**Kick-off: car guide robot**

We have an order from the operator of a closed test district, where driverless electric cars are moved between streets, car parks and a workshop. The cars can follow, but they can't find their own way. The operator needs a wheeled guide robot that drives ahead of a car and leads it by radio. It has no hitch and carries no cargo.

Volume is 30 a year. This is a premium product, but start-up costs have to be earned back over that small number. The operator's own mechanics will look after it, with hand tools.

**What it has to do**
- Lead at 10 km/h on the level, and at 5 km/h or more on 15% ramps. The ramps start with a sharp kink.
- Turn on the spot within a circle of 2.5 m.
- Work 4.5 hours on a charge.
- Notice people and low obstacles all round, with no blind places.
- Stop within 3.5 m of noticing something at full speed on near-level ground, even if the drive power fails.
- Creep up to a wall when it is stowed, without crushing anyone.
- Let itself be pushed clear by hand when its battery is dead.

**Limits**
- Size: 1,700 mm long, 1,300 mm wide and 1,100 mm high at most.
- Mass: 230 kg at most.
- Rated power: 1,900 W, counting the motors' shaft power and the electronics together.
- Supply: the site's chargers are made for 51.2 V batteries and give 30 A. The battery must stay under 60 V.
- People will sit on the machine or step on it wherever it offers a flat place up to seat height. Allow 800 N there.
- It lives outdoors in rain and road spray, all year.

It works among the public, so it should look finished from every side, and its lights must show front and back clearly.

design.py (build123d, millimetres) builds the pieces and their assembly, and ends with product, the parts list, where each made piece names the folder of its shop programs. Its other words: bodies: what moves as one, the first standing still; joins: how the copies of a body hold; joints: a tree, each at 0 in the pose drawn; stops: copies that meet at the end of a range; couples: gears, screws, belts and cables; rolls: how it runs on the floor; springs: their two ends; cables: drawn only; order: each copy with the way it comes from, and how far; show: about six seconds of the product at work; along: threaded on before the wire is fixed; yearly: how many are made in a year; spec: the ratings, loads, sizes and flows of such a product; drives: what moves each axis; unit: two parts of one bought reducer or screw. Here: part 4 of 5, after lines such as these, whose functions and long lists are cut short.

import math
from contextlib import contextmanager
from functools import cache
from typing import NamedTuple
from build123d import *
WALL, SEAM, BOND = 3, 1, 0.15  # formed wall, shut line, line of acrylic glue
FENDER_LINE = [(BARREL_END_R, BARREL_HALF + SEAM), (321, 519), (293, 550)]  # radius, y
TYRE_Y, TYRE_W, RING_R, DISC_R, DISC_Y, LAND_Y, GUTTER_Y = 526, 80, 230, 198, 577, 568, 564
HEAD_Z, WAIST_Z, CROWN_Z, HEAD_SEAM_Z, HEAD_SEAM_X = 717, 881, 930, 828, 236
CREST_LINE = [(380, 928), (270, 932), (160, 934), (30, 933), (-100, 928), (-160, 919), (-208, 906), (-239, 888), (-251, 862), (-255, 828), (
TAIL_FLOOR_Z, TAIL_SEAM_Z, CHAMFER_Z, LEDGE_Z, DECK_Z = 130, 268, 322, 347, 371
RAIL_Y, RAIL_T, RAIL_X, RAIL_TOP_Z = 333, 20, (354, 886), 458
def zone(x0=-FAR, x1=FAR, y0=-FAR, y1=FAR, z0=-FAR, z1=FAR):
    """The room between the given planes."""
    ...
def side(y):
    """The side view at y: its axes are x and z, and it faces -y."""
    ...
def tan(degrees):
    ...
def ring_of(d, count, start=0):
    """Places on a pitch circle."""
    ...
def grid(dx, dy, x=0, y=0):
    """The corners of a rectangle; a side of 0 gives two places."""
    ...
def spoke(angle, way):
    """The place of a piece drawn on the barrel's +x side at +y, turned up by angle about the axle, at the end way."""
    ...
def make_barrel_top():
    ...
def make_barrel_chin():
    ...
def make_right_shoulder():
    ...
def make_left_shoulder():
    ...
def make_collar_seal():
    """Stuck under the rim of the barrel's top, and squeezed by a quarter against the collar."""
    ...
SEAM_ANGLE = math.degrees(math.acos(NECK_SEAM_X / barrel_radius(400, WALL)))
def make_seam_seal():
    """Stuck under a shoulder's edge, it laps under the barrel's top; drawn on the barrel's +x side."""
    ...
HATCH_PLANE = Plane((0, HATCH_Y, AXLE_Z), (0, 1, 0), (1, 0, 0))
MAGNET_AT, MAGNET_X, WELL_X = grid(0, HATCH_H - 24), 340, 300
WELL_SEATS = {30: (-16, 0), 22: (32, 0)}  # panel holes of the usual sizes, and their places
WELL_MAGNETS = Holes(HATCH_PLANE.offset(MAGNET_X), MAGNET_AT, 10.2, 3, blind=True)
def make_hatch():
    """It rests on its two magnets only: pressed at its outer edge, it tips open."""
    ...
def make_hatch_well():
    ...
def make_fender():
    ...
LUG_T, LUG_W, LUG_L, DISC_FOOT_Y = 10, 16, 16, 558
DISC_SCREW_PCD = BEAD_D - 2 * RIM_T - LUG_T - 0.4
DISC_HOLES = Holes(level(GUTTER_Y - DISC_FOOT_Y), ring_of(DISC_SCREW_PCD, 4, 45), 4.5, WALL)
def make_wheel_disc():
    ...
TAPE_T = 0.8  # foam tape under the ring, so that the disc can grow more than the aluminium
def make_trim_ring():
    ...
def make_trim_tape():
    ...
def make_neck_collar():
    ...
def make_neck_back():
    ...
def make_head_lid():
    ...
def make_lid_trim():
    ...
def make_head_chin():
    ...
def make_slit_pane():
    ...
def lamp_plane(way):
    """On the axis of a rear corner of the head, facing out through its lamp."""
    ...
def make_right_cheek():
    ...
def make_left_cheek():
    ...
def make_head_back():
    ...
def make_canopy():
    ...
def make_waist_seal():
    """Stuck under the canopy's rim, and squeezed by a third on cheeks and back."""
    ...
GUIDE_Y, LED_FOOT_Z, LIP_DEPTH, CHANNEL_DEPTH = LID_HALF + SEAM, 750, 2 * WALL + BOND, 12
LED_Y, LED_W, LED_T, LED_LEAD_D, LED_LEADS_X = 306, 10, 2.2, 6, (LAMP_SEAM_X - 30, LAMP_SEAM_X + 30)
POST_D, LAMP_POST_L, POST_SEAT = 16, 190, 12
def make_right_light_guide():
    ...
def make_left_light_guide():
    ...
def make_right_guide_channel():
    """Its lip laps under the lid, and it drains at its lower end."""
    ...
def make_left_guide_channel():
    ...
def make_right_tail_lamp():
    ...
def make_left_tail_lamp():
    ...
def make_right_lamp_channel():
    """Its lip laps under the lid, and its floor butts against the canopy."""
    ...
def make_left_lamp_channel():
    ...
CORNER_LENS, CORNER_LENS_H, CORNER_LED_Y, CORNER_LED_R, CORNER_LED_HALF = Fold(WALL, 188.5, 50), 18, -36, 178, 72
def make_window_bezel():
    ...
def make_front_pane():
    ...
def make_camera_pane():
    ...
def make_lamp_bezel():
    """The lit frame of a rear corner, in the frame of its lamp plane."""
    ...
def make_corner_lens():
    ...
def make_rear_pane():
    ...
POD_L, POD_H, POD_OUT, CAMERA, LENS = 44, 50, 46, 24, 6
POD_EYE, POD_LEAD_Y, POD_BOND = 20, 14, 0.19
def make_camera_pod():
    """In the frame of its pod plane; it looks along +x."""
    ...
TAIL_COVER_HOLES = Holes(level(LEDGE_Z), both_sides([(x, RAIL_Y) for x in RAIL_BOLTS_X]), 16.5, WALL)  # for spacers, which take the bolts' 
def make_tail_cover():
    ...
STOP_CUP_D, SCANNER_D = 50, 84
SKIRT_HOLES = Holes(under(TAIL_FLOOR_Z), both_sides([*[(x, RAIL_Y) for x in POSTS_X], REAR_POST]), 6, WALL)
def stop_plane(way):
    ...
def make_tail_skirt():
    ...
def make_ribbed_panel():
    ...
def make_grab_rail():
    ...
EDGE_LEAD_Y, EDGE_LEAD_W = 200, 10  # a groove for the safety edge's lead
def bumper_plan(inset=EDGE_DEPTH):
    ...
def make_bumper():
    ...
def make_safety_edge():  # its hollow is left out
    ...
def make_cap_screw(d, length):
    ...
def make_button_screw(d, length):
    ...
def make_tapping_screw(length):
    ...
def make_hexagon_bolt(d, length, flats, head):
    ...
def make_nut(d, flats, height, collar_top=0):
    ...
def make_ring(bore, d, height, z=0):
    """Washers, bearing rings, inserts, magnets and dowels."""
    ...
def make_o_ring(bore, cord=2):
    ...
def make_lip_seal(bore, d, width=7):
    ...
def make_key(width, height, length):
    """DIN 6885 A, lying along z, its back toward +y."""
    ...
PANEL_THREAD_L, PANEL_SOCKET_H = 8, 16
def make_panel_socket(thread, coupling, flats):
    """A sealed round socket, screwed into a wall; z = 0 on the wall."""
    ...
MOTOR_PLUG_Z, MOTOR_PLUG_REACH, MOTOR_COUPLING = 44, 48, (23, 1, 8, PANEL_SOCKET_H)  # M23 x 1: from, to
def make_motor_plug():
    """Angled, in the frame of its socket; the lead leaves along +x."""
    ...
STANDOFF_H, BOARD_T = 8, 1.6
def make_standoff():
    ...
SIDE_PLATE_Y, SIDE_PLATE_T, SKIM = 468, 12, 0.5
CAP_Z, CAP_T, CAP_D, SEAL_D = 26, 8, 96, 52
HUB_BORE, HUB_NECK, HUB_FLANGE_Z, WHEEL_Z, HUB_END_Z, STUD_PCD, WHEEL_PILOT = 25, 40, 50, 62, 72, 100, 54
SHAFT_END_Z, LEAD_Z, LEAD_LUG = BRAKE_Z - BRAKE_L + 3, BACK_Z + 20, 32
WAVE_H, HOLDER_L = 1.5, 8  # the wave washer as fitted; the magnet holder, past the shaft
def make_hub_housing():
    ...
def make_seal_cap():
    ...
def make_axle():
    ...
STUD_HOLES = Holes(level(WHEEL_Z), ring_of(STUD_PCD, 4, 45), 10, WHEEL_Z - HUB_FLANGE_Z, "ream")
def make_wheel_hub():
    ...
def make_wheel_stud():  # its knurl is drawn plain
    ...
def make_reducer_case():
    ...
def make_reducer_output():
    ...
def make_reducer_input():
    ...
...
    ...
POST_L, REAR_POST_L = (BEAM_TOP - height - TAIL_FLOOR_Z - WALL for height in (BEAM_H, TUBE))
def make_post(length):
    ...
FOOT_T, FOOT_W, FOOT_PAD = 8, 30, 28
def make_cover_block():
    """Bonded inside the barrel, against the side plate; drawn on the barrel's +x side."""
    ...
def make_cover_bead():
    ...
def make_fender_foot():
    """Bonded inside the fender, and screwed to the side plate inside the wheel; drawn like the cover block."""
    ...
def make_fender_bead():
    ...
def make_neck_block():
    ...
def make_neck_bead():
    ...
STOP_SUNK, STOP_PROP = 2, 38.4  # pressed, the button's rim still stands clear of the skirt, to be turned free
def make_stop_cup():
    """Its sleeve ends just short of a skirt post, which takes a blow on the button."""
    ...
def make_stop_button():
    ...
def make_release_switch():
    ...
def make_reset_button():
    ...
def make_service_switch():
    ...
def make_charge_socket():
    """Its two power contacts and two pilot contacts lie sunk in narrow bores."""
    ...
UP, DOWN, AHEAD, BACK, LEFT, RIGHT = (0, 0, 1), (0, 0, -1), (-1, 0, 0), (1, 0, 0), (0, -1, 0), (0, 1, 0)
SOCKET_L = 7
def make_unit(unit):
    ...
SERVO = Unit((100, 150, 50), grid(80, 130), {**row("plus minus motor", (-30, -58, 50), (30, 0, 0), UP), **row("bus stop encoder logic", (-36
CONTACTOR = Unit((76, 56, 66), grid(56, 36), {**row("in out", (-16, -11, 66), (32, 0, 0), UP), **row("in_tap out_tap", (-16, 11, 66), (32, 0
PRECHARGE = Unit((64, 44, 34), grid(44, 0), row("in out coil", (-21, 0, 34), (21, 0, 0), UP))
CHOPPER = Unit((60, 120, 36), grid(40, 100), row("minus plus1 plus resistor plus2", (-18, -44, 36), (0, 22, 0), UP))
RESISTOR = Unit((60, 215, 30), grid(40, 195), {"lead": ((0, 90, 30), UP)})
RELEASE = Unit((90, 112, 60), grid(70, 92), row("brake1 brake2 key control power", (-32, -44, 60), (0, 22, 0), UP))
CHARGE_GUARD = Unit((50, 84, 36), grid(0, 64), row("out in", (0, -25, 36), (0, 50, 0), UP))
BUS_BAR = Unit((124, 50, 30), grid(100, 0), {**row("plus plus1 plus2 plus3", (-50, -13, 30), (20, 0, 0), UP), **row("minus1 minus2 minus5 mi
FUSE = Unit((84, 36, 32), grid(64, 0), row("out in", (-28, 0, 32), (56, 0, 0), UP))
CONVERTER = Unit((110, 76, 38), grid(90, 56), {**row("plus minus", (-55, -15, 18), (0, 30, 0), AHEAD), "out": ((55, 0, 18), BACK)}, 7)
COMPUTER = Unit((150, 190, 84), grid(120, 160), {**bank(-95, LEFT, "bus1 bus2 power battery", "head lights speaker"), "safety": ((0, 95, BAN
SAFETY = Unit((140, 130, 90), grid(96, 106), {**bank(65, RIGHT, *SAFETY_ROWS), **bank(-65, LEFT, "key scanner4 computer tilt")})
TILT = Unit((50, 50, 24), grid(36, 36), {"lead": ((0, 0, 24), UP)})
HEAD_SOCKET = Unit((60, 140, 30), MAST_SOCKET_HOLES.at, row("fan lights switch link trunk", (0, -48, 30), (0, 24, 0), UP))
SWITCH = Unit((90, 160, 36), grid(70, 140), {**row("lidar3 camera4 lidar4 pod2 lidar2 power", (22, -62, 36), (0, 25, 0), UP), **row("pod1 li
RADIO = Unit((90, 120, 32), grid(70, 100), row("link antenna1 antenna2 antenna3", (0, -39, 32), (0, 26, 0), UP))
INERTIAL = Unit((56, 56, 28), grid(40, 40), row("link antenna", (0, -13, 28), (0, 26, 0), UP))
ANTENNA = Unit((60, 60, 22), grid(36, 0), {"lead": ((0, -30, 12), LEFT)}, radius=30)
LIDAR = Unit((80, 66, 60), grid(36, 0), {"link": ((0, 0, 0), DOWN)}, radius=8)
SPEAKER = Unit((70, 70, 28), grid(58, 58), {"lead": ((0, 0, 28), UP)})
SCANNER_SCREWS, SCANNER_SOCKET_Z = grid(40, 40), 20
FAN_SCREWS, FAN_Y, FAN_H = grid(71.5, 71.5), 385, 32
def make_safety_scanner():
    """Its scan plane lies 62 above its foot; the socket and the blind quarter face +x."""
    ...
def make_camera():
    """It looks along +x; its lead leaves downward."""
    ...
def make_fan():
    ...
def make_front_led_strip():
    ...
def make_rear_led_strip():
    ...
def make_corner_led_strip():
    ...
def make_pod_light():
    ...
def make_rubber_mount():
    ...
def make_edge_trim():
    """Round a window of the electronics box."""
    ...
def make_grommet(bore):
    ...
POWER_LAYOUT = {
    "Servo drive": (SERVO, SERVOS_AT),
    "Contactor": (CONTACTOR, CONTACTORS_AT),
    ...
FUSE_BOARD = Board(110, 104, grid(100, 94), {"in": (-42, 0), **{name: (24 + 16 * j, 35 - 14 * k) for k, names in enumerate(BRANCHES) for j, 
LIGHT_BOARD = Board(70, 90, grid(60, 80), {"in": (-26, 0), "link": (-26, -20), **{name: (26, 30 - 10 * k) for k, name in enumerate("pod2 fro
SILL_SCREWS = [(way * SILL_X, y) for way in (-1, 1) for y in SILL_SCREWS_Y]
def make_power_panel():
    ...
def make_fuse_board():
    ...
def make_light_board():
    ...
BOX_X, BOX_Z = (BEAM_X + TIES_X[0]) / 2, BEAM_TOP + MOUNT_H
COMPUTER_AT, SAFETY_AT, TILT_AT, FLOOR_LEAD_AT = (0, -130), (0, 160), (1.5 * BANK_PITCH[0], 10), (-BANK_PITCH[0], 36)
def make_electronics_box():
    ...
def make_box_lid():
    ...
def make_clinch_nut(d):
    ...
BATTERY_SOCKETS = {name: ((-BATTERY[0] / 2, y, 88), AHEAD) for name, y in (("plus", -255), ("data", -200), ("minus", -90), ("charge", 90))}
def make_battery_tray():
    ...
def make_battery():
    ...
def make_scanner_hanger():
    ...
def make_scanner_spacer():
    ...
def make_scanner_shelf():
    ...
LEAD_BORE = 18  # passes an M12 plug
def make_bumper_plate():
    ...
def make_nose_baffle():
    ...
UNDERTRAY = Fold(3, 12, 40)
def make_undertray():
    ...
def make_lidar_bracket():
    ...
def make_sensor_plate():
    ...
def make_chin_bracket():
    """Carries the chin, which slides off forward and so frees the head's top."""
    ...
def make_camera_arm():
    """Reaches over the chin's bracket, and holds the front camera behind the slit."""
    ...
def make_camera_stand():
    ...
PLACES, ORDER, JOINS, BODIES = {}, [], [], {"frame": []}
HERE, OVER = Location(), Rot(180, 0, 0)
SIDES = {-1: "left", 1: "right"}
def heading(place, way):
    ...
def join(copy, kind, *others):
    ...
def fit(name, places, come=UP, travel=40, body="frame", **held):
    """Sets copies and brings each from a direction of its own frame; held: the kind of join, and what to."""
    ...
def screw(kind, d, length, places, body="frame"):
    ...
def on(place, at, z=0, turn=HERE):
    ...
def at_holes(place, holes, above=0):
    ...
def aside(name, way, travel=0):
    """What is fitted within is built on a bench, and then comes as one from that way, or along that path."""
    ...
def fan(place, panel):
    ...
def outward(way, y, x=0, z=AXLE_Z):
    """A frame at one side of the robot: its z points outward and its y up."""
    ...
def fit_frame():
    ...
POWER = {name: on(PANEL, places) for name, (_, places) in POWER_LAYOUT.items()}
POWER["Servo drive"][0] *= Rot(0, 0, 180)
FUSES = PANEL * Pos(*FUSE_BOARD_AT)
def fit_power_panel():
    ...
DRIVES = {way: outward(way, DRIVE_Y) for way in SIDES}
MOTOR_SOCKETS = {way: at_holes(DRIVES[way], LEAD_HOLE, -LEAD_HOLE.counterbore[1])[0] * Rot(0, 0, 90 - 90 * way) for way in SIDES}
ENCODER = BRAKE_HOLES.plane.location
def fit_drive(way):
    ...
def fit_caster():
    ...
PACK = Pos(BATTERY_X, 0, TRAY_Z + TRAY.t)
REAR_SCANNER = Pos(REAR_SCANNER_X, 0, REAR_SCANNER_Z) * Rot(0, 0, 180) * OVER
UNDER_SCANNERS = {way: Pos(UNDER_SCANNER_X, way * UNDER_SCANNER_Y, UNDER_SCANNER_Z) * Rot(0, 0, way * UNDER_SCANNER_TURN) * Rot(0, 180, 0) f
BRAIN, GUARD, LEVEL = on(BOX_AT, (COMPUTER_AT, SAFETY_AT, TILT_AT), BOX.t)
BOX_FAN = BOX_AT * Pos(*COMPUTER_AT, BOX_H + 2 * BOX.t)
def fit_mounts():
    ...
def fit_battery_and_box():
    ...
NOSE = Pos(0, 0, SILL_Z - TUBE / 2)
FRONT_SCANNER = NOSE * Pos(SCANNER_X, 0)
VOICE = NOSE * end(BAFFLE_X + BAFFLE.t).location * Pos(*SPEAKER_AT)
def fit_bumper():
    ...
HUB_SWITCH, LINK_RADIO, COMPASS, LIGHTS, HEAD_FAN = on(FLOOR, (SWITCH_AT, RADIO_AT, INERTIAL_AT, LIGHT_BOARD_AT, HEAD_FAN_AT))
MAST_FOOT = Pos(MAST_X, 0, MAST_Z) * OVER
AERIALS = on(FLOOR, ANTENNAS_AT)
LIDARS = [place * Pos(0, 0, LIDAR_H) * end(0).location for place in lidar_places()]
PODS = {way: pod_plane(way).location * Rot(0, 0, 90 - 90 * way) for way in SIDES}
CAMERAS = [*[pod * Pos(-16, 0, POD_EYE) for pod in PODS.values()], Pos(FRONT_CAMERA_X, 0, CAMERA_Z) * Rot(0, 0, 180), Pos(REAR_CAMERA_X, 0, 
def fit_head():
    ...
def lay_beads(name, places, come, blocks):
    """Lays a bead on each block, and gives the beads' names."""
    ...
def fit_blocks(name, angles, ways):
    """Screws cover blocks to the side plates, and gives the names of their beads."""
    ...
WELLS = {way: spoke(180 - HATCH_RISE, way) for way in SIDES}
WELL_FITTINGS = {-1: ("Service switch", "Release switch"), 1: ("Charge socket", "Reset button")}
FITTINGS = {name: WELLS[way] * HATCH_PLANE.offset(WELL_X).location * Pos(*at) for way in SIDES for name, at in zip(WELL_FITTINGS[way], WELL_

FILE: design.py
BUTTONS = {way: stop_plane(way).location * Pos(0, 0, -STOP_SUNK) for way in SIDES}
BELLY = Pos(0, 0, SILL_Z - TUBE / 2)
FANS = on(BELLY, grid(0, 2 * FAN_Y))


def fit_covers():
    for way, name in SIDES.items():
        beads = fit_blocks(f"{name} shoulder", BLOCK_ANGLES["shoulder"], [way])
        with aside(f"{name} shoulder", BACK, 120):
            fit("Seam seal", spoke(SEAM_ANGLE, way), AHEAD, 20, glue=fit(f"{name.title()} shoulder", HERE, glue=beads))
    with aside("tail cover", BACK, 820):
        fit("Ribbed panel", Pos(0, 0, DECK_Z), glue=fit("Tail cover", HERE))
    fit("Rail spacer", on(HERE, TAIL_COVER_HOLES.at, BEAM_TOP), UP, 10)
    fit("Grab rail", [side(way * RAIL_Y + RAIL_T / 2).location for way in SIDES], RIGHT)
    screw("Cap", 8, 80, on(HERE, TAIL_COVER_HOLES.at, BEAM_TOP - BEAM_H, OVER))
    with aside("skirt", DOWN, 300):
        skirt = fit("Tail skirt", HERE)
        for way, button in BUTTONS.items():
            fit("Stop cup", stop_plane(way).location, DOWN, 20, glue=skirt)
            fit("Stop button", button, UP, 60)
            fit("Panel nut M22", button * Pos(0, 0, -3) * OVER, UP, 45)
    screw("Button", 5, 12, at_holes(HERE, SKIRT_HOLES))
    beads = fit_blocks("barrel chin", BLOCK_ANGLES["chin"], SIDES)
    with aside("barrel chin", AHEAD, 420):
        chin = fit("Barrel chin", HERE, glue=beads)
        for way, place in WELLS.items():
            well = fit("Hatch well", place, AHEAD, 60, glue=chin)
            fit("Magnet 10x3", at_holes(place, WELL_MAGNETS, -3), UP, 8, glue=well)
            for name, d in zip(WELL_FITTINGS[way], WELL_SEATS):
                fit(name, FITTINGS[name], UP, 120)
                fit(f"Panel nut M{d}", FITTINGS[name] * Pos(0, 0, -4) * OVER, UP, 60)
    beads = fit_blocks("barrel top", BLOCK_ANGLES["top"], SIDES)
    with aside("barrel top", [(0, 0, 40), (-700, 0, 0)]):
        fit("Collar seal", HERE, DOWN, 20, glue=fit("Barrel top", HERE, glue=beads))
    for k, (way, place) in enumerate(WELLS.items()):
        with aside(f"{SIDES[way]} hatch", heading(place, BACK), 40):
            magnets = fit("Magnet 10x3", [place * HATCH_PLANE.offset(MAGNET_X + 3).location * Pos(*at) * OVER for at in MAGNET_AT], UP, 8, glue=fit("Hatch", place))
        for j, magnet in enumerate(magnets):
            join(magnet, "magnet", f"Magnet 10x3-{2 * k + j + 1}")
    with aside("undertray", DOWN, 80):
        fit("Undertray", BELLY * Pos(0, 0, -UNDERTRAY.t))
        for place in FANS:
            fan(place, UNDERTRAY.t)
    screw("Button", 5, 12, on(BELLY, SILL_SCREWS, -UNDERTRAY.t, OVER))


def fit_wheel(way):
    name, out, feet = SIDES[way], (0, way, 0), [spoke(angle, way) for angle in FOOT_ANGLES]
    body, middle, cover = f"{name} wheel", outward(way, TYRE_Y), outward(way, DISC_FOOT_Y)
    copies = fit("Fender foot", feet, RIGHT, 40)
    screw("Cap", 5, 16, [foot * outward(1, SIDE_PLATE_Y + FOOT_T, FOOT_R) for foot in feet])
    fit("Fender", outward(way, FENDER_LINE[0][1]), UP, 120, glue=lay_beads("Fender bead", feet, BACK, copies))
    with aside(body, out, 120):
        rim = fit("Rim", middle, UP, 40, body)
        fit("Wheel centre", middle * Pos(0, 0, WEB_Z), UP, 40, body, weld=rim)
        fit("Disc lug", [middle * Rot(0, 0, 45 + 90 * k) * Pos(DISC_SCREW_PCD / 2, 0, LUG_Z - LUG_L) for k in range(4)], UP, 20, body, weld=rim)
        seat = middle * VALVE_SEAT.location
        with aside(f"{name} valve", heading(seat, DOWN), 14):
            fit("Valve", seat, UP, 40, body)
            fit("Valve seal", seat * Pos(0, 0, -VALVE_GROOVE), UP, 14, body)
        fit("Valve nut", seat * Pos(0, 0, VALVE_WALL), UP, 12, body)
        fit("Tyre", middle, UP, TYRE_W, body)
    fit("Washer M10", on(middle, STUD_HOLES.at, WEB_Z + WEB_T), UP, 20, body)
    fit("Lock nut M10", on(middle, STUD_HOLES.at, WEB_Z + WEB_T + 2), UP, 20, body)
    with aside(f"{name} disc", out, 40):
        tape = fit("Trim tape", outward(way, LAND_Y), UP, 20, body, glue=fit("Wheel disc", cover, UP, 40, body))
        fit("Trim ring", outward(way, LAND_Y + TAPE_T), UP, 20, body, glue=tape)
    screw("Button", 4, 10, at_holes(cover, DISC_HOLES), body)


fit_frame()
fit_mounts()
fit_power_panel()
fit_drive(-1)
fit_drive(1)
fit_caster()
fit_battery_and_box()
fit_bumper()
fit_head()
fit_covers()
fit_wheel(-1)
fit_wheel(1)


# ================================================================ cables
SAME, END = None, ...  # a coordinate of a corner: as at the corner before, or as at the cable's end
BEND = 4  # radius, in diameters


def tip(place, at, way):
    return (place * Pos(at)).position, Vector(heading(place, way))


def port(place, kind, name):
    at, way = kind[name] if isinstance(kind, dict) else kind.sockets[name]
    return tip(place, Vector(at) + Vector(way) * SOCKET_L, way)


def plug(place, kind, name):
    return tip(place, (*kind.plugs[name], STANDOFF_H + BOARD_T), UP)


def cable(d, colour, start, stop, *corners):
    """It leaves both ends straight, and is bent round the corners between."""
    straight = BEND * d + 4
    points = [start[0], start[0] + start[1] * straight]
    last = stop[0] + stop[1] * straight
    for corner in corners:
        points.append(Vector([before if value is SAME else after if value is END else value for value, before, after in zip(corner, points[-1], last)]))
    points += [last, stop[0]]
    in_line = lambda near, corner: (corner - near[0]).cross(near[1]).length < 0.01
    if corners and in_line(stop, points[-3]):
        del points[-2]
    if corners and in_line(start, points[2]):
        del points[1]
    ways = [(b - a).normalized() for a, b in zip(points, points[1:])]
    run = [(points[0], ways[0])]
    for corner, before, after in zip(points[1:], ways, ways[1:]):
        if (turn := before.get_angle(after)) > 1:
            reach = BEND * d * tan(turn / 2)
            run += [(corner - before * reach, before), (corner + after * reach, after)]
    run.append((points[-1], ways[-1]))
    return {"d": d, "finish": f"{colour} rubber", "through": [["frame", [round(v, 1) for v in at], [round(v, 3) for v in way]] for at, way in run]}


def X(value):
    """A corner that is reached along x; Y and Z likewise."""
    return value, SAME, SAME


def Y(value):
    return SAME, value, SAME


def Z(value):
    return SAME, SAME, value


def pigtail(d, colour, start, stop):
    """A short lead inside a housing; its slack is left out."""
    way = [round(v, 3) for v in start[1]]
    return {"d": d, "finish": f"{colour} rubber", "through": [["frame", [round(v, 1) for v in at], way] for at, _ in (start, stop)]}


def on_panel(unit_name, name, k=0):
    return port(POWER[unit_name][k], POWER_LAYOUT[unit_name][0], name)


def on_cover(way, name, inside=False):
    at, wall = DRIVES[way] * SOCKET_TAPS.plane.location, SOCKET_TAPS.depth
    return tip(at, (*COVER_SOCKETS[name], -wall), DOWN) if inside else tip(at, (*COVER_SOCKETS[name], PANEL_SOCKET_H - 1), UP)


def in_well(name, x=0):
    return tip(FITTINGS[name], (x, 0, -56 if name in ("Service switch", "Charge socket") else -44), DOWN)


def servo(way, name):
    return on_panel("Servo drive", name, way > 0)


def fused(name):
    return plug(FUSES, FUSE_BOARD, name)


def fan_lead(place):
    return tip(place, (40, 0, FAN_H - 6), BACK)


def drive_leads(way):
    drive = DRIVES[way]
    return [
        pigtail(10, "orange", tip(drive, (0, LEAD_LUG, LEAD_Z), RIGHT), tip(MOTOR_SOCKETS[way], (0, 0, -PANEL_THREAD_L), DOWN)),
        pigtail(3, "yellow", tip(drive * ENCODER, (*COVER_SOCKETS["brake"], 0), UP), on_cover(way, "brake", True)),
        *[pigtail(4, "green", plug(drive * ENCODER, ENCODER_BOARD, name), on_cover(way, name, True)) for name in ENCODER_BOARD.plugs],
    ]


def power_cables():
    pack, bus, chopper = lambda name: port(PACK, BATTERY_SOCKETS, name), lambda name: on_panel("Bus bar", name), lambda name: on_panel("Brake chopper", name)
    relay, motor = lambda k, name: on_panel("Contactor", name, k), lambda way: tip(MOTOR_SOCKETS[way], (MOTOR_PLUG_REACH, 0, MOTOR_PLUG_Z), BACK)
    return [
        cable(8, "orange", pack("plus"), on_panel("Main fuse", "in"), X(END)),
        cable(8, "orange", on_panel("Main fuse", "out"), in_well("Service switch", 7), X(-125)),
        cable(8, "orange", in_well("Service switch", -7), bus("plus"), X(-120), Z(225), Y(END), X(END)),
        cable(8, "black", pack("minus"), bus("minus"), X(250)),
        cable(8, "orange", bus("plus1"), relay(0, "in"), Z(END), (END, END, 240)),
        cable(8, "orange", relay(0, "out"), relay(1, "in")),
        cable(8, "orange", relay(1, "out"), chopper("plus"), Z(245)),
        cable(3, "orange", relay(1, "in_tap"), on_panel("Precharge unit", "in"), Z(225), (END, END, SAME)),
        cable(3, "orange", on_panel("Precharge unit", "out"), relay(1, "out_tap"), Z(185)),
        cable(7, "black", bus("minus5"), chopper("minus")),
        cable(9, "orange", chopper("resistor"), on_panel("Brake resistor", "lead"), Z(215), (END, END, SAME)),
        cable(7, "orange", chopper("plus1"), servo(-1, "plus"), Y(-75), (END, END, 255)),
        cable(7, "orange", chopper("plus2"), servo(1, "plus"), (-90, END, 265), X(END)),
        cable(7, "black", bus("minus1"), servo(-1, "minus"), Z(245), (END, END, SAME)),
        cable(7, "black", bus("minus2"), servo(1, "minus"), Z(255)),
        cable(14, "orange", motor(-1), servo(-1, "motor")),
        cable(14, "orange", motor(1), servo(1, "motor")),
        cable(4, "orange", bus("plus2"), on_panel("Converter 12 V", "plus"), Z(185)),
        cable(4, "black", bus("minus3"), on_panel("Converter 12 V", "minus"), Z(195)),
        cable(4, "orange", bus("plus3"), on_panel("Converter 24 V", "plus"), Z(185), (25, END, END)),
        cable(4, "black", bus("minus4"), on_panel("Converter 24 V", "minus"), Z(185), (35, END, END)),
        cable(9, "orange", in_well("Charge socket", -5), on_panel("Charge guard", "in"), (-50, SAME, 225), Y(END), X(END)),
        cable(9, "orange", on_panel("Charge guard", "out"), pack("charge")),
    ]


def signal_cables():
    brain, guard, neck = lambda name: port(BRAIN, COMPUTER, name), lambda name: port(GUARD, SAFETY, name), lambda name: port(MAST_FOOT, HEAD_SOCKET, name)
    release, scanner = lambda name: on_panel("Release unit", name), lambda place: tip(place, (SCANNER_D / 2 + SOCKET_L, 0, SCANNER_SOCKET_Z), BACK)
    floor_lead = lambda off: (BOX_X + FLOOR_LEAD_AT[0] + off, FLOOR_LEAD_AT[1], SAME)
    edge = tip(NOSE, (bumper_plan().intersect(zone(y0=EDGE_LEAD_Y)).face().bounding_box().min.X, EDGE_LEAD_Y, EDGE_LEAD_W / 2), BACK)
    return [
        cable(5, "red", on_panel("Converter 12 V", "out"), brain("power"), X(END), Y(-270), Z(END)),
        cable(5, "red", on_panel("Converter 24 V", "out"), fused("in"), Y(END), Z(185), X(END)),
        cable(4, "red", fused("safety"), guard("power"), Z(280), X(END), Z(END)),
        cable(4, "red", fused("release"), release("power"), Z(185)),
        cable(3, "red", fused("logic1"), servo(-1, "logic"), Z(190), Y(145), X(-115), Z(215), Y(END), X(END)),
        cable(3, "red", fused("logic2"), servo(1, "logic"), Z(END), X(140), Y(END)),
        cable(3, "red", fused("fan1"), fan_lead(FANS[0]), Z(155), X(190), Z(130), Y(END), X(85), Z(END)),
        cable(3, "red", fused("fan2"), fan_lead(FANS[1]), Z(155)),
        cable(3, "red", fused("fan3"), fan_lead(BOX_FAN), Z(275), X(185), Z(370), Y(END), X(320), Z(END)),
        cable(3, "red", fused("fan4"), neck("fan"), Z(165), (END, END, 265)),
        cable(5, "red", fused("switch"), neck("switch"), Z(280), Y(END), X(END)),
        cable(5, "red", fused("lights"), neck("lights"), (END, END, 280)),
        cable(6, "blue", brain("head"), neck("trunk"), (130, -310, 390), Y(END), X(END)),
        cable(4, "grey", brain("lights"), neck("link"), Y(-270), Z(400), X(130), Y(END), X(END)),
        cable(4, "grey", brain("safety"), guard("computer"), Y(10)),
        cable(5, "grey", brain("battery"), port(PACK, BATTERY_SOCKETS, "data"), Y(-290), (SAME, END, END)),
        cable(4, "grey", brain("speaker"), port(VOICE, SPEAKER, "lead"), Y(-280), Z(200), Y(-245), X(-190)),
        cable(5, "grey", brain("bus1"), servo(-1, "bus"), Y(-270), (END, END, SAME)),
        cable(5, "grey", brain("bus2"), servo(1, "bus"), Y(-270), Z(490), X(125), Y(END), X(END)),
        cable(6, "green", on_cover(-1, "angle"), servo(-1, "encoder"), X(END), Z(210), Y(END)),
        cable(6, "green", on_cover(1, "angle"), servo(1, "encoder"), Z(215)),
        cable(5, "green", guard("speed1"), on_cover(-1, "speed"), Y(270), Z(475), X(75), Z(425), X(END), Y(END)),
        cable(5, "green", guard("speed2"), on_cover(1, "speed"), Y(285), X(135), Z(END), Y(END)),
        cable(5, "yellow", guard("stop1"), servo(-1, "stop"), (SAME, 325, 475), X(20), Z(435), Y(-80), Z(305), X(-165), Z(215), X(END), Y(END)),
        cable(5, "yellow", guard("stop2"), servo(1, "stop"), Y(END), Z(475), X(END)),
        cable(4, "yellow", guard("coil1"), on_panel("Contactor", "coil", 0), Y(295), Z(420), X(-40), Y(-5), Z(END), Y(END)),
        cable(4, "yellow", guard("coil2"), on_panel("Contactor", "coil", 1), Y(275), Z(420), X(-30), Y(END), Z(END)),
        cable(4, "yellow", guard("precharge"), on_panel("Precharge unit", "coil"), Y(270), Z(415), X(15), Y(END), X(END)),
        cable(5, "yellow", guard("brakes"), release("control"), Y(END), Z(360), X(-105), Z(255), X(END)),
        cable(5, "yellow", release("brake1"), on_cover(-1, "brake"), Z(240), Y(-30), Z(200), X(END), Z(END)),
        cable(5, "yellow", release("brake2"), on_cover(1, "brake"), (-120, 85, END), X(END)),
        cable(4, "yellow", release("key"), in_well("Release switch", 5), Z(250), Y(-75), Z(END), X(-125), Y(END)),
        cable(4, "yellow", guard("key"), in_well("Release switch", -5), floor_lead(-4), Z(358), Y(-300), X(-180), Z(END), Y(END)),
        cable(4, "yellow", port(LEVEL, TILT, "lead"), guard("tilt"), Z(END)),
        cable(4, "yellow", guard("reset"), in_well("Reset button"), Y(295), Z(355), X(-150)),
        cable(4, "yellow", guard("charge"), in_well("Charge socket", 8), Y(270), Z(385), X(END), Y(END)),
        cable(4, "yellow", guard("button1"), tip(BUTTONS[-1], (0, 0, -44), DOWN), Y(280), Z(355), (222, 200, SAME), Y(-360), Z(280), X(END), Y(END)),
        cable(4, "yellow", guard("button2"), tip(BUTTONS[1], (0, 0, -44), DOWN), Y(280), Z(280), Y(350), X(END), Y(END)),
        cable(4, "black", edge, guard("edge"), X(-330), (-296, SAME, 100), X(-240), Y(265), Z(360), Y(300), X(END), Z(END)),
        cable(5, "black", guard("scanner1"), scanner(FRONT_SCANNER), Y(270), Z(375), X(-230), Z(END), Y(END)),
        cable(5, "black", guard("scanner2"), scanner(REAR_SCANNER), Y(270), X(320), Z(355), Y(360), Z(END), X(END)),
        cable(5, "black", guard("scanner3"), scanner(UNDER_SCANNERS[1]), Y(280), Z(350), X(255), Y(362), Z(270), X(END), Y(END)),
        cable(5, "black", guard("scanner4"), scanner(UNDER_SCANNERS[-1]), floor_lead(4), Z(270), Y(-362), X(END), Y(END)),
    ]


def head_cables():
    hub, lights = lambda name: port(HUB_SWITCH, SWITCH, name), lambda name: plug(LIGHTS, LIGHT_BOARD, name)
    mast = lambda name: tip(MAST_FOOT, (*dict(zip(HEAD_SOCKET.sockets, ring_of(24, 5)))[name], 0), DOWN)
    eye, lidar = lambda k: tip(CAMERAS[k], (CAMERA / 2, 0, -CAMERA / 2), DOWN), lambda k: port(LIDARS[k], LIDAR, "link")
    radio, aerial = lambda name: port(LINK_RADIO, RADIO, name), lambda k: port(AERIALS[k], ANTENNA, "lead")
    front = lambda way: tip(HERE, (LED_LEADS_X[0], way * LED_Y, max(z for _, z in CREST_LINE) - CHANNEL_DEPTH), DOWN)
    corner, marker = lambda way: tip(lamp_plane(way).location, (0, CORNER_LED_Y, CORNER_LED_R), DOWN), lambda way: tip(PODS[way], (0, POD_LEAD_Y, POD_OUT - 3), DOWN)
    out_of_pod = lambda way: (PODS[way] * Pos(0, POD_LEAD_Y, -22)).position
    return [
        cable(6, "blue", mast("trunk"), hub("trunk"), Z(END)),
        cable(5, "red", mast("switch"), hub("power"), Z(END), (END, END, 825)),
        cable(5, "red", mast("lights"), lights("in"), Z(END)),
        cable(4, "grey", mast("link"), lights("link"), Z(735)),
        cable(3, "red", mast("fan"), fan_lead(HEAD_FAN), Z(END), (110, END, SAME)),
        cable(5, "blue", hub("radio"), radio("link")),
        cable(5, "blue", hub("inertial"), port(COMPASS, INERTIAL, "link"), Z(805)),
        cable(3, "black", port(COMPASS, INERTIAL, "antenna"), aerial(3), Z(780)),
        cable(3, "black", radio("antenna1"), aerial(0), Z(785), (END, -265, END)),
        cable(3, "black", radio("antenna2"), aerial(1), (END, 10, END)),
        cable(3, "black", radio("antenna3"), aerial(2), (END, 10, END)),
        cable(6, "blue", hub("lidar1"), lidar(0)),
        cable(6, "blue", hub("lidar2"), lidar(1), Y(-185), X(115), Z(745), Y(170)),
        cable(6, "blue", hub("lidar3"), lidar(2)),
        cable(6, "blue", hub("lidar4"), lidar(3), (265, -80, SAME), Z(735), Y(END), X(END)),
        cable(4, "blue", hub("pod1"), eye(0), Z(END), Y(-335), X(END)),
        cable(4, "blue", hub("pod2"), eye(1), X(165), (80, -25, 735), Y(390)),
        cable(4, "blue", hub("camera3"), eye(2), Z(790), Y(-140), X(120), Y(-35)),
        cable(4, "blue", hub("camera4"), eye(3), (315, -35, SAME), X(END), Y(END)),
        cable(3, "white", lights("front1"), front(-1), Z(785), Y(-195)),
        cable(3, "white", lights("front2"), front(1)),
        cable(3, "white", lights("rear"), tip(HERE, (LED_LEADS_X[1], LED_Y, CROWN_Z), DOWN), Z(820)),
        cable(3, "white", lights("corner1"), corner(-1), Z(755), X(-35), Z(730), X(END), Y(END)),
        cable(3, "white", lights("corner2"), corner(1), Z(755), X(-35), Z(730), X(END), Y(END)),
        cable(2.5, "white", marker(-1), lights("pod1"), out_of_pod(-1), X(-30), Z(735), Y(END), Z(755), X(END)),
        cable(2.5, "white", marker(1), lights("pod2"), out_of_pod(1), (-30, END, 750), X(END)),
    ]


if __name__ == "__main__":
    assembly = Compound(children=[
        *[place * make_side_plate() for place in PLACES["Side plate"]],  # Side plate
        *[place * make_sill() for place in PLACES["Sill"]],  # Sill
        *[place * make_mast_bearer() for place in PLACES["Mast bearer"]],  # Mast bearer
        *[place * make_cross_beam() for place in PLACES["Cross beam"]],  # Cross beam
        *[place * make_tail_beam() for place in PLACES["Tail beam"]],  # Tail beam
        *[place * make_front_tie() for place in PLACES["Front tie"]],  # Front tie
        *[place * make_tie() for place in PLACES["Tie"]],  # Tie
        *[place * make_rear_tie() for place in PLACES["Rear tie"]],  # Rear tie
        *[place * make_caster_plate() for place in PLACES["Caster plate"]],  # Caster plate
        *[place * make_sleeve(TUBE) for place in PLACES["Short sleeve"]],  # Short sleeve
        *[place * make_sill_nut() for place in PLACES["Sill nut"]],  # Sill nut
        *[place * make_sleeve(BEAM_H) for place in PLACES["Long sleeve"]],  # Long sleeve
        *[place * make_post(POST_L) for place in PLACES["Skirt post"]],  # Skirt post
        *[place * make_post(REAR_POST_L) for place in PLACES["Rear post"]],  # Rear post
        *[place * make_ring(0, 8, 24) for place in PLACES["Dowel 8x24"]],  # Dowel 8x24
        *[place * make_rubber_mount() for place in PLACES["Rubber mount"]],  # Rubber mount
        *[place * make_cap_screw(8, 70) for place in PLACES["Cap screw M8x70"]],  # Cap screw M8x70
        *[place * make_cap_screw(8, 50) for place in PLACES["Cap screw M8x50"]],  # Cap screw M8x50
        *[place * make_scanner_shelf() for place in PLACES["Scanner shelf"]],  # Scanner shelf
        *[place * make_scanner_spacer() for place in PLACES["Scanner spacer"]],  # Scanner spacer
        *[place * make_scanner_hanger() for place in PLACES["Scanner hanger"]],  # Scanner hanger
        *[place * make_cap_screw(4, 40) for place in PLACES["Cap screw M4x40"]],  # Cap screw M4x40
        *[place * make_safety_scanner() for place in PLACES["Safety scanner"]],  # Safety scanner
        *[place * make_cap_screw(4, 10) for place in PLACES["Cap screw M4x10"]],  # Cap screw M4x10
        *[place * make_nut(8, 13, 6.8, 9.2) for place in PLACES["Lock nut M8"]],  # Lock nut M8
        *[place * make_power_panel() for place in PLACES["Power panel"]],  # Power panel
        *[place * make_unit(SERVO) for place in PLACES["Servo drive"]],  # Servo drive
        *[place * make_unit(CONTACTOR) for place in PLACES["Contactor"]],  # Contactor
        *[place * make_unit(PRECHARGE) for place in PLACES["Precharge unit"]],  # Precharge unit
        *[place * make_unit(CHOPPER) for place in PLACES["Brake chopper"]],  # Brake chopper
        *[place * make_unit(RESISTOR) for place in PLACES["Brake resistor"]],  # Brake resistor
        *[place * make_unit(RELEASE) for place in PLACES["Release unit"]],  # Release unit
        *[place * make_unit(CHARGE_GUARD) for place in PLACES["Charge guard"]],  # Charge guard
        *[place * make_unit(FUSE) for place in PLACES["Main fuse"]],  # Main fuse
        *[place * make_unit(BUS_BAR) for place in PLACES["Bus bar"]],  # Bus bar
        *[place * make_unit(CONVERTER) for place in PLACES["Converter 12 V"]],  # Converter 12 V
        *[place * make_unit(CONVERTER) for place in PLACES["Converter 24 V"]],  # Converter 24 V
        *[place * make_standoff() for place in PLACES["Stand-off"]],  # Stand-off
        *[place * make_fuse_board() for place in PLACES["Fuse board"]],  # Fuse board
        *[place * make_cap_screw(3, 6) for place in PLACES["Cap screw M3x6"]],  # Cap screw M3x6
        *[place * make_cap_screw(5, 12) for place in PLACES["Cap screw M5x12"]],  # Cap screw M5x12
        *[place * make_hub_housing() for place in PLACES["Hub housing"]],  # Hub housing
        *[place * make_ring(30, 42, 23.8) for place in PLACES["Bearing 3206 inner ring"]],  # Bearing 3206 inner ring
        *[place * make_ring(42.2, 62, 23.8) for place in PLACES["Bearing 3206 outer ring"]],  # Bearing 3206 outer ring
        *[place * make_seal_cap() for place in PLACES["Seal cap"]],  # Seal cap
        *[place * make_lip_seal(HUB_NECK, SEAL_D) for place in PLACES["Hub seal"]],  # Hub seal
        *[place * make_cap_screw(5, 16) for place in PLACES["Cap screw M5x16"]],  # Cap screw M5x16
        *[place * make_axle() for place in PLACES["Axle"]],  # Axle
        *[place * make_key(8, 7, 32) for place in PLACES["Key 8x7x32"]],  # Key 8x7x32
        *[place * make_wheel_hub() for place in PLACES["Wheel hub"]],  # Wheel hub
        *[place * make_wheel_stud() for place in PLACES["Wheel stud"]],  # Wheel stud
        *[place * make_ring(21, 37, 3) for place in PLACES["Washer M20"]],  # Washer M20
        *[place * make_nut(20, 30, 18, 24) for place in PLACES["Lock nut M20"]],  # Lock nut M20
        *[place * make_reducer_case() for place in PLACES["Reducer case"]],  # Reducer case
        *[place * make_reducer_output() for place in PLACES["Reducer output"]],  # Reducer output
        *[place * make_reducer_input() for place in PLACES["Reducer input"]],  # Reducer input
        *[place * make_cap_screw(8, 25) for place in PLACES["Cap screw M8x25"]],  # Cap screw M8x25
        *[place * make_front_shield() for place in PLACES["Front shield"]],  # Front shield
        *[place * make_cap_screw(6, 16) for place in PLACES["Cap screw M6x16"]],  # Cap screw M6x16
        *[place * make_ring(0, 4, 10) for place in PLACES["Dowel 4x10"]],  # Dowel 4x10
        *[place * make_o_ring(68) for place in PLACES["O-ring 68x2"]],  # O-ring 68x2
        *[place * make_rotor_shaft() for place in PLACES["Rotor shaft"]],  # Rotor shaft
        *[place * make_rotor() for place in PLACES["Rotor"]],  # Rotor
        *[place * make_ring(20, 27, 12) for place in PLACES["Bearing 6004 inner ring"]],  # Bearing 6004 inner ring
        *[place * make_ring(27.4, 42, 12) for place in PLACES["Bearing 6004 outer ring"]],  # Bearing 6004 outer ring
        *[place * make_ring(15, 20.4, 9) for place in PLACES["Bearing 6002 inner ring"]],  # Bearing 6002 inner ring
        *[place * make_ring(20.8, 32, 9) for place in PLACES["Bearing 6002 outer ring"]],  # Bearing 6002 outer ring
        *[place * make_key(6, 6, 22) for place in PLACES["Key 6x6x22"]],  # Key 6x6x22
        *[place * make_magnet_holder() for place in PLACES["Magnet holder"]],  # Magnet holder
        *[place * make_ring(0, 6, 2.5) for place in PLACES["Encoder magnet"]],  # Encoder magnet
        *[place * make_motor_housing() for place in PLACES["Motor housing"]],  # Motor housing
        *[place * make_stator() for place in PLACES["Stator"]],  # Stator
        *[place * make_ring(26, 31.5, WAVE_H) for place in PLACES["Wave washer"]],  # Wave washer
        *[place * make_rear_shield() for place in PLACES["Rear shield"]],  # Rear shield
        *[place * make_o_ring(72) for place in PLACES["O-ring 72x2"]],  # O-ring 72x2
        *[place * make_o_ring(84) for place in PLACES["O-ring 84x2"]],  # O-ring 84x2
        *[place * make_cap_screw(5, 120) for place in PLACES["Cap screw M5x120"]],  # Cap screw M5x120
        *[place * make_key(5, 5, 16) for place in PLACES["Key 5x5x16"]],  # Key 5x5x16
        *[place * make_brake_body() for place in PLACES["Brake body"]],  # Brake body
        *[place * make_brake_disc() for place in PLACES["Brake disc"]],  # Brake disc
        *[place * make_brake_flange() for place in PLACES["Brake flange"]],  # Brake flange
        *[place * make_cap_screw(4, 50) for place in PLACES["Cap screw M4x50"]],  # Cap screw M4x50
        *[place * make_encoder_board() for place in PLACES["Encoder board"]],  # Encoder board
        *[place * make_brake_cover() for place in PLACES["Brake cover"]],  # Brake cover
        *[place * make_cap_screw(4, 16) for place in PLACES["Cap screw M4x16"]],  # Cap screw M4x16
        *[place * make_panel_socket(16, 12, 19) for place in PLACES["Signal socket"]],  # Signal socket
        *[place * make_cap_screw(10, 25) for place in PLACES["Cap screw M10x25"]],  # Cap screw M10x25
        *[place * make_panel_socket(20, MOTOR_COUPLING[0], 24) for place in PLACES["Motor socket"]],  # Motor socket
        *[place * make_motor_plug() for place in PLACES["Motor plug"]],  # Motor plug
        *[place * make_wheel_tub() for place in PLACES["Wheel tub"]],  # Wheel tub
        *[place * make_swivel_housing() for place in PLACES["Swivel housing"]],  # Swivel housing
        *[place * make_cup() for place in PLACES["Swivel bearing cup"]],  # Swivel bearing cup
        *[place * make_lip_seal(35, CUP_D) for place in PLACES["Swivel seal"]],  # Swivel seal
        *[place * make_kingpin() for place in PLACES["Kingpin"]],  # Kingpin
        *[place * make_friction_ring() for place in PLACES["Friction ring"]],  # Friction ring
        *[place * make_cone() for place in PLACES["Swivel bearing cone"]],  # Swivel bearing cone
        *[place * make_fork_crown() for place in PLACES["Fork crown"]],  # Fork crown
        *[place * make_fork_leg() for place in PLACES["Fork leg"]],  # Fork leg
        *[place * make_left_swing_arm() for place in PLACES["Left swing arm"]],  # Left swing arm
        *[place * make_pivot_bush() for place in PLACES["Pivot bush"]],  # Pivot bush
        *[place * make_pivot_pin() for place in PLACES["Pivot pin"]],  # Pivot pin
        *[place * make_ring(10.5, 20, 2) for place in PLACES["Washer M10"]],  # Washer M10
        *[place * make_cap_screw(10, 20) for place in PLACES["Cap screw M10x20"]],  # Cap screw M10x20

        *[place * make_ring(PIVOT_D, STOP_D, 8) for place in PLACES["Stop sleeve"]],  # Stop sleeve
        *[place * make_spring() for place in PLACES["Spring"]],  # Spring
        *[place * make_spring_peg() for place in PLACES["Spring peg"]],  # Spring peg
        *[place * make_right_swing_arm() for place in PLACES["Right swing arm"]],  # Right swing arm
        *[place * make_ring(8.4, 16, 1.6) for place in PLACES["Washer M8"]],  # Washer M8
        *[place * make_button_screw(8, 16) for place in PLACES["Button screw M8x16"]],  # Button screw M8x16
        *[place * make_tail_wheel() for place in PLACES["Tail wheel"]],  # Tail wheel
        *[place * make_ring(20, 28.6, 14) for place in PLACES["Bearing 6204 inner ring"]],  # Bearing 6204 inner ring
        *[place * make_ring(29, 47, 14) for place in PLACES["Bearing 6204 outer ring"]],  # Bearing 6204 outer ring
        *[place * make_axle_bush() for place in PLACES["Axle bush"]],  # Axle bush
        *[place * make_hexagon_bolt(12, 120, 18, 7.5) for place in PLACES["Bolt M12x120"]],  # Bolt M12x120
        *[place * make_nut(12, 18, 10.8, 14.4) for place in PLACES["Lock nut M12"]],  # Lock nut M12
        *[place * make_dust_cap() for place in PLACES["Dust cap"]],  # Dust cap
        *[place * make_battery_tray() for place in PLACES["Battery tray"]],  # Battery tray
        *[place * make_cap_screw(8, 60) for place in PLACES["Cap screw M8x60"]],  # Cap screw M8x60
        *[place * make_battery() for place in PLACES["Battery"]],  # Battery
        *[place * make_deck_bearer() for place in PLACES["Deck bearer"]],  # Deck bearer
        *[place * make_deck_strip() for place in PLACES["Deck strip"]],  # Deck strip
        *[place * make_electronics_box() for place in PLACES["Electronics box"]],  # Electronics box
        *[place * make_clinch_nut(4) for place in PLACES["Clinch nut"]],  # Clinch nut
        *[place * make_clinch_nut(6) for place in PLACES["Clinch nut M6"]],  # Clinch nut M6
        *[place * make_edge_trim() for place in PLACES["Grommet"]],  # Grommet
        *[place * make_unit(COMPUTER) for place in PLACES["Computer"]],  # Computer
        *[place * make_cap_screw(4, 8) for place in PLACES["Cap screw M4x8"]],  # Cap screw M4x8
        *[place * make_unit(SAFETY) for place in PLACES["Safety controller"]],  # Safety controller
        *[place * make_unit(TILT) for place in PLACES["Inclinometer"]],  # Inclinometer
        *[place * make_cap_screw(8, 12) for place in PLACES["Cap screw M8x12"]],  # Cap screw M8x12
        *[place * make_box_lid() for place in PLACES["Box lid"]],  # Box lid
        *[place * make_bumper_plate() for place in PLACES["Bumper plate"]],  # Bumper plate
        *[place * make_bumper() for place in PLACES["Bumper"]],  # Bumper
        *[place * make_tapping_screw(19) for place in PLACES["Tapping screw 4.8x19"]],  # Tapping screw 4.8x19
        *[place * make_safety_edge() for place in PLACES["Safety edge"]],  # Safety edge
        *[place * make_nose_baffle() for place in PLACES["Nose baffle"]],  # Nose baffle
        *[place * make_grommet(LEAD_BORE) for place in PLACES["Small grommet"]],  # Small grommet
        *[place * make_unit(SPEAKER) for place in PLACES["Speaker"]],  # Speaker
        *[place * make_button_screw(4, 6) for place in PLACES["Button screw M4x6"]],  # Button screw M4x6
        *[place * make_mast_flange() for place in PLACES["Mast flange"]],  # Mast flange
        *[place * make_mast() for place in PLACES["Mast"]],  # Mast
        *[place * make_ring(0, 6, 18) for place in PLACES["Dowel 6x18"]],  # Dowel 6x18
        *[place * make_mast_bush() for place in PLACES["Mast bush"]],  # Mast bush
        *[place * make_unit(HEAD_SOCKET) for place in PLACES["Head socket"]],  # Head socket
        *[place * make_cap_screw(4, 20) for place in PLACES["Cap screw M4x20"]],  # Cap screw M4x20
        *[place * make_sensor_plate() for place in PLACES["Sensor plate"]],  # Sensor plate
        *[place * make_cap_screw(8, 16) for place in PLACES["Cap screw M8x16"]],  # Cap screw M8x16
        *[place * make_unit(SWITCH) for place in PLACES["Network switch"]],  # Network switch
        *[place * make_cap_screw(4, 12) for place in PLACES["Cap screw M4x12"]],  # Cap screw M4x12
        *[place * make_unit(RADIO) for place in PLACES["Radio"]],  # Radio
        *[place * make_unit(INERTIAL) for place in PLACES["Inertial unit"]],  # Inertial unit
        *[place * make_unit(ANTENNA) for place in PLACES["Antenna"]],  # Antenna
        *[place * make_light_board() for place in PLACES["Light board"]],  # Light board
        *[place * make_lidar_bracket() for place in PLACES["Lidar bracket"]],  # Lidar bracket
        *[place * make_unit(LIDAR) for place in PLACES["Lidar"]],  # Lidar
        *[place * make_camera_stand() for place in PLACES["Camera stand"]],  # Camera stand
        *[place * make_camera() for place in PLACES["Camera"]],  # Camera
        *[place * make_cap_screw(3, 8) for place in PLACES["Cap screw M3x8"]],  # Cap screw M3x8
        *[place * make_left_cheek() for place in PLACES["Left cheek"]],  # Left cheek
        *[place * make_window_bezel() for place in PLACES["Window bezel"]],  # Window bezel
        *[place * make_front_pane() for place in PLACES["Front pane"]],  # Front pane
        *[place * make_camera_pod() for place in PLACES["Camera pod"]],  # Camera pod
        *[place * make_pod_light() for place in PLACES["Pod light"]],  # Pod light
        *[place * make_right_cheek() for place in PLACES["Right cheek"]],  # Right cheek
        *[place * make_head_back() for place in PLACES["Head back"]],  # Head back
        *[place * make_lamp_bezel() for place in PLACES["Lamp bezel"]],  # Lamp bezel
        *[place * make_rear_pane() for place in PLACES["Rear pane"]],  # Rear pane
        *[place * make_corner_led_strip() for place in PLACES["Corner LED strip"]],  # Corner LED strip
        *[place * make_corner_lens() for place in PLACES["Corner lens"]],  # Corner lens
        *[place * make_camera_pane() for place in PLACES["Camera pane"]],  # Camera pane
        *[place * make_button_screw(4, 10) for place in PLACES["Button screw M4x10"]],  # Button screw M4x10
        *[place * make_camera_arm() for place in PLACES["Camera arm"]],  # Camera arm
        *[place * make_head_lid() for place in PLACES["Head lid"]],  # Head lid
        *[place * make_lid_trim() for place in PLACES["Lid trim"]],  # Lid trim
        *[place * make_slit_pane() for place in PLACES["Slit pane"]],  # Slit pane
        *[place * make_left_guide_channel() for place in PLACES["Left guide channel"]],  # Left guide channel
        *[place * make_right_guide_channel() for place in PLACES["Right guide channel"]],  # Right guide channel
        *[place * make_left_lamp_channel() for place in PLACES["Left lamp channel"]],  # Left lamp channel
        *[place * make_right_lamp_channel() for place in PLACES["Right lamp channel"]],  # Right lamp channel
        *[place * make_left_light_guide() for place in PLACES["Left light guide"]],  # Left light guide
        *[place * make_left_tail_lamp() for place in PLACES["Left tail lamp"]],  # Left tail lamp
        *[place * make_front_led_strip() for place in PLACES["Front LED strip"]],  # Front LED strip
        *[place * make_ring(5, 6, 8, -8) for place in PLACES["Insert M5"]],  # Insert M5
        *[place * make_right_light_guide() for place in PLACES["Right light guide"]],  # Right light guide
        *[place * make_right_tail_lamp() for place in PLACES["Right tail lamp"]],  # Right tail lamp
        *[place * make_rear_led_strip() for place in PLACES["Rear LED strip"]],  # Rear LED strip
        *[place * make_canopy() for place in PLACES["Canopy"]],  # Canopy
        *[place * make_waist_seal() for place in PLACES["Waist seal"]],  # Waist seal
        *[place * make_post(LAMP_POST_L) for place in PLACES["Lamp post"]],  # Lamp post
        *[place * make_chin_bracket() for place in PLACES["Chin bracket"]],  # Chin bracket
        *[place * make_head_chin() for place in PLACES["Head chin"]],  # Head chin
        *[place * make_neck_collar() for place in PLACES["Neck collar"]],  # Neck collar
        *[place * make_neck_block() for place in PLACES["Neck block"]],  # Neck block
        *[place * make_neck_bead() for place in PLACES["Neck bead"]],  # Neck bead
        *[place * make_neck_back() for place in PLACES["Neck back"]],  # Neck back
        *[place * make_left_shoulder() for place in PLACES["Left shoulder"]],  # Left shoulder
        *[place * make_cover_block() for place in PLACES["Cover block"]],  # Cover block
        *[place * make_cover_bead() for place in PLACES["Cover bead"]],  # Cover bead
        *[place * make_cap_screw(5, 20) for place in PLACES["Cap screw M5x20"]],  # Cap screw M5x20
        *[place * make_right_shoulder() for place in PLACES["Right shoulder"]],  # Right shoulder
        *[place * make_seam_seal() for place in PLACES["Seam seal"]],  # Seam seal
        *[place * make_tail_cover() for place in PLACES["Tail cover"]],  # Tail cover
        *[place * make_ribbed_panel() for place in PLACES["Ribbed panel"]],  # Ribbed panel
        *[place * make_sleeve(WALL) for place in PLACES["Rail spacer"]],  # Rail spacer
        *[place * make_grab_rail() for place in PLACES["Grab rail"]],  # Grab rail
        *[place * make_cap_screw(8, 80) for place in PLACES["Cap screw M8x80"]],  # Cap screw M8x80
        *[place * make_tail_skirt() for place in PLACES["Tail skirt"]],  # Tail skirt
        *[place * make_stop_cup() for place in PLACES["Stop cup"]],  # Stop cup
        *[place * make_stop_button() for place in PLACES["Stop button"]],  # Stop button
        *[place * make_nut(22, 27, 6) for place in PLACES["Panel nut M22"]],  # Panel nut M22
        *[place * make_button_screw(5, 12) for place in PLACES["Button screw M5x12"]],  # Button screw M5x12
        *[place * make_barrel_chin() for place in PLACES["Barrel chin"]],  # Barrel chin
        *[place * make_hatch_well() for place in PLACES["Hatch well"]],  # Hatch well
        *[place * make_ring(0, 10, 3) for place in PLACES["Magnet 10x3"]],  # Magnet 10x3
        *[place * make_service_switch() for place in PLACES["Service switch"]],  # Service switch
        *[place * make_nut(30, 36, 6) for place in PLACES["Panel nut M30"]],  # Panel nut M30
        *[place * make_charge_socket() for place in PLACES["Charge socket"]],  # Charge socket
        *[place * make_release_switch() for place in PLACES["Release switch"]],  # Release switch
        *[place * make_reset_button() for place in PLACES["Reset button"]],  # Reset button
        *[place * make_barrel_top() for place in PLACES["Barrel top"]],  # Barrel top
        *[place * make_collar_seal() for place in PLACES["Collar seal"]],  # Collar seal
        *[place * make_hatch() for place in PLACES["Hatch"]],  # Hatch
        *[place * make_undertray() for place in PLACES["Undertray"]],  # Undertray
        *[place * make_fan() for place in PLACES["Fan"]],  # Fan
        *[place * make_fender() for place in PLACES["Fender"]],  # Fender
        *[place * make_fender_foot() for place in PLACES["Fender foot"]],  # Fender foot
        *[place * make_fender_bead() for place in PLACES["Fender bead"]],  # Fender bead
        *[place * make_rim() for place in PLACES["Rim"]],  # Rim
        *[place * make_wheel_centre() for place in PLACES["Wheel centre"]],  # Wheel centre
        *[place * make_disc_lug() for place in PLACES["Disc lug"]],  # Disc lug
        *[place * make_valve() for place in PLACES["Valve"]],  # Valve
        *[place * make_ring(8, 12, 1.5) for place in PLACES["Valve seal"]],  # Valve seal
        *[place * make_nut(8, 12, 5) for place in PLACES["Valve nut"]],  # Valve nut
        *[place * make_tyre() for place in PLACES["Tyre"]],  # Tyre
        *[place * make_nut(10, 16, 8.4, 11.4) for place in PLACES["Lock nut M10"]],  # Lock nut M10
        *[place * make_wheel_disc() for place in PLACES["Wheel disc"]],  # Wheel disc
        *[place * make_trim_tape() for place in PLACES["Trim tape"]],  # Trim tape
        *[place * make_trim_ring() for place in PLACES["Trim ring"]],  # Trim ring
    ])


# ================================================================ the product
def made(material, finish, *names):
    return {name: {"folder": name.lower().replace(" ", "_"), "material": material, "finish": finish} for name in names}


def standard(**sizes):
    """The standard parts whose names begin with these words."""
    found = [(name, code) for word, code in sizes.items() for name in PLACES if name.startswith(word.replace("_", " "))]
    return {name: {"bought": f"{code} {next(word for word in name.split() if word[-1].isdigit())}"} for name, code in found}


def thread(d, pitch, start, stop, male=False):
    return {"male": male, "d": d, "pitch": pitch, "from": [round(v, 2) for v in start], "to": [round(v, 2) for v in stop]}


def tapped(*tables):
    return [thread(h.d, h.pitch, place.position, (place * Pos(0, 0, -h.depth)).position) for h in tables for place in h.places()]


def along_z(d, pitch, start, stop, male=False):
    return [thread(d, pitch, (0, 0, start), (0, 0, stop), male)]


def bought(name, material, finish, grams, threads=()):
    return {"bought": name, "material": material, "finish": finish, "grams": grams, **({"threads": list(threads)} if threads else {})}


def boxed(name, kind, grams, finish="black plastic"):
    return bought(name, "aluminium" if kind.fins else "PC", finish, grams, tapped(kind.taps()))


WHITE, SATIN, GLOSS, MATT = "#f0f0ee paint", "#2a2a2c paint", "#0c0c0e paint", "#1c1c1e paint"
REDUCER = "two-stage planetary reducer 25:1, frame 90, hollow 25 mm output, 200 N m"
MOTOR = "frameless brushless motor 76 x 48 with Hall sensors and thermistor, 48 V 750 W, 2.4 N m at 3000 rpm"
BRAKE = "spring-applied brake 24 V 15 W, 3 N m"
HUB_UNIT, TAPERED = "double-row angular contact bearing 3206-2RS, 30 x 62 x 23.8", "tapered roller bearing 32005, 25 x 47 x 15"
# The rotor's bearings have seals that don't rub; the tail wheel's, which stand in the spray, have lips that do.
FRONT_BEARING, REAR_BEARING = "sealed ball bearing 6004-2RZ, 20 x 42 x 12", "sealed ball bearing 6002-2RZ, 15 x 32 x 9"
TAIL_BEARING = "sealed ball bearing 6204-2RS, 20 x 47 x 14"
PIECES = {
    **made("ABS", WHITE, "Barrel top", "Barrel chin", "Left shoulder", "Right shoulder"),
    **made("ABS", SATIN, "Head lid", "Head chin", "Neck collar", "Fender", "Tail cover", "Tail skirt", "Ribbed panel", "Bumper"),
    **made("aluminium 6061-T6", SATIN, "Grab rail"),
    **made("ABS", GLOSS, "Left cheek", "Right cheek", "Head back", "Canopy"),
    **made("ABS", MATT, "Wheel disc"),
    **made("ABS", "black plastic", "Wheel tub"),
    **made("ABS", "#b4b8ba paint", "Neck back"),
    **made("PP", "black plastic", "Undertray"),
    **made("PC", "#101820 plastic", "Front pane", "Rear pane"),
    **made("PC", "clear", "Slit pane", "Camera pane"),
    **made("PA12", WHITE, "Hatch"),
    **made("acrylic", "#e4eeff plastic", "Left light guide", "Right light guide", "Corner lens"),
    **made("acrylic", "#e01420 plastic", "Left tail lamp", "Right tail lamp"),
    **made("PA12", "white plastic", "Left guide channel", "Right guide channel", "Left lamp channel", "Right lamp channel", "Lamp bezel"),
    **made("PA12", "black plastic", "Window bezel", "Camera pod", "Hatch well", "Stop cup", "Cover block", "Fender foot", "Neck block", "Chin bracket", "Camera stand", "Camera arm"),
    **made("aluminium 6061-T6", MATT, "Side plate", "Sill", "Mast bearer", "Cross beam", "Tail beam", "Front tie", "Tie", "Rear tie", "Caster plate", "Skirt post", "Rear post", "Short sleeve", "Long sleeve", "Sill nut", "Wheel centre", "Disc lug"),
    **made("aluminium 6063-T6", "aluminium", "Trim ring"),
    **made("aluminium 5052-H32", "#c9b46a paint", "Lid trim"),
    **made("aluminium 6061-T6", "aluminium", "Mast", "Mast flange", "Sensor plate", "Power panel", "Scanner shelf", "Hub housing", "Seal cap", "Front shield", "Motor housing", "Rear shield", "Brake cover", "Swivel housing", "Spring peg", "Magnet holder", "Rail spacer", "Scanner spacer", "Lamp post", "Deck bearer"),
    **made("aluminium 5052-H32", "aluminium", "Electronics box", "Box lid", "Battery tray", "Lidar bracket"),
    **made("aluminium 5052-H32", MATT, "Nose baffle", "Scanner hanger"),
    **made("structural steel S355", MATT, "Bumper plate"),
    **made("structural steel S355", "zinc steel", "Fork crown", "Fork leg", "Left swing arm", "Right swing arm"),
    # What stands in the wheels' spray is plated or stainless; lip seals run on electroless nickel.
    **made("alloy steel 42CrMo4", "zinc steel", "Axle"),
    **made("alloy steel 42CrMo4", "nickel", "Kingpin"),
    **made("steel C45", "nickel", "Wheel hub"),
    **made("steel C45", "blackened steel", "Rotor shaft"),
    **made("stainless steel 316", "stainless steel", "Pivot pin", "Axle bush"),
    **made("spring steel", "zinc steel", "Spring"),
    **made("acetal (POM)", "black plastic", "Pivot bush"),
    **made("felt", "grey felt", "Friction ring"),
    **made("FR4", "green plastic", "Encoder board", "Fuse board", "Light board"),
    **{name: {**piece, "finish": "black zinc steel"} for name, piece in standard(Cap_screw="ISO4762", Button_screw="ISO7380").items()},
    **standard(Tapping_screw="TAPPING", Bolt="ISO4017", Lock_nut="ISO10511", Washer="ISO7089", Dowel="ISO2338", Magnet_10="MAGNET"),
    "Lock nut M20": {"bought": "ISO10511 M20x1.5"},
    "O-ring 68x2": {"bought": "ORING 68x2"},
    "O-ring 72x2": {"bought": "ORING 72x2"},
    "O-ring 84x2": {"bought": "ORING 84x2"},
    "Insert M5": {"bought": "INSERT M5x8"},
    "Clinch nut": {"bought": "CLINCH M4"},
    "Clinch nut M6": {"bought": "CLINCH M6"},
    "Encoder magnet": bought("encoder magnet 6 x 2.5, NdFeB N35H, magnetised across its diameter", "steel", "nickel", 0.5),
    **{f"Key {size}": bought(f"parallel key DIN 6885 A {size}", "steel", "steel", grams) for size, grams in (("8x7x32", 13), ("6x6x22", 6), ("5x5x16", 3))},
    "Stand-off": bought("hexagon spacer M3 x 8, male-female", "brass", "brass", 2, [*along_z(3, 0.5, 0, -5, True), *along_z(3, 0.5, STANDOFF_H, STANDOFF_H - 6)]),
    "Wheel stud": bought("knurled wheel stud M10 x 38, 10.9", "steel", "zinc steel", 30, along_z(10, 1.5, 13, 38, True)),
    "Wave washer": bought("wave spring washer 26 x 31.5 for bearing 6002", "spring steel", "blackened steel", 1),
    "Hub seal": bought("shaft seal 40 x 52 x 7, NBR", "rubber NBR", "black rubber", 10),
    "Swivel seal": bought("shaft seal 35 x 47 x 7, NBR", "rubber NBR", "black rubber", 9),
    "Bearing 3206 inner ring": bought(HUB_UNIT, "steel", "steel", 110),
    "Bearing 3206 outer ring": bought(HUB_UNIT, "steel", "steel", 180),
    "Bearing 6004 inner ring": bought(FRONT_BEARING, "steel", "steel", 20),
    "Bearing 6004 outer ring": bought(FRONT_BEARING, "steel", "steel", 49),
    "Bearing 6002 inner ring": bought(REAR_BEARING, "steel", "steel", 9),
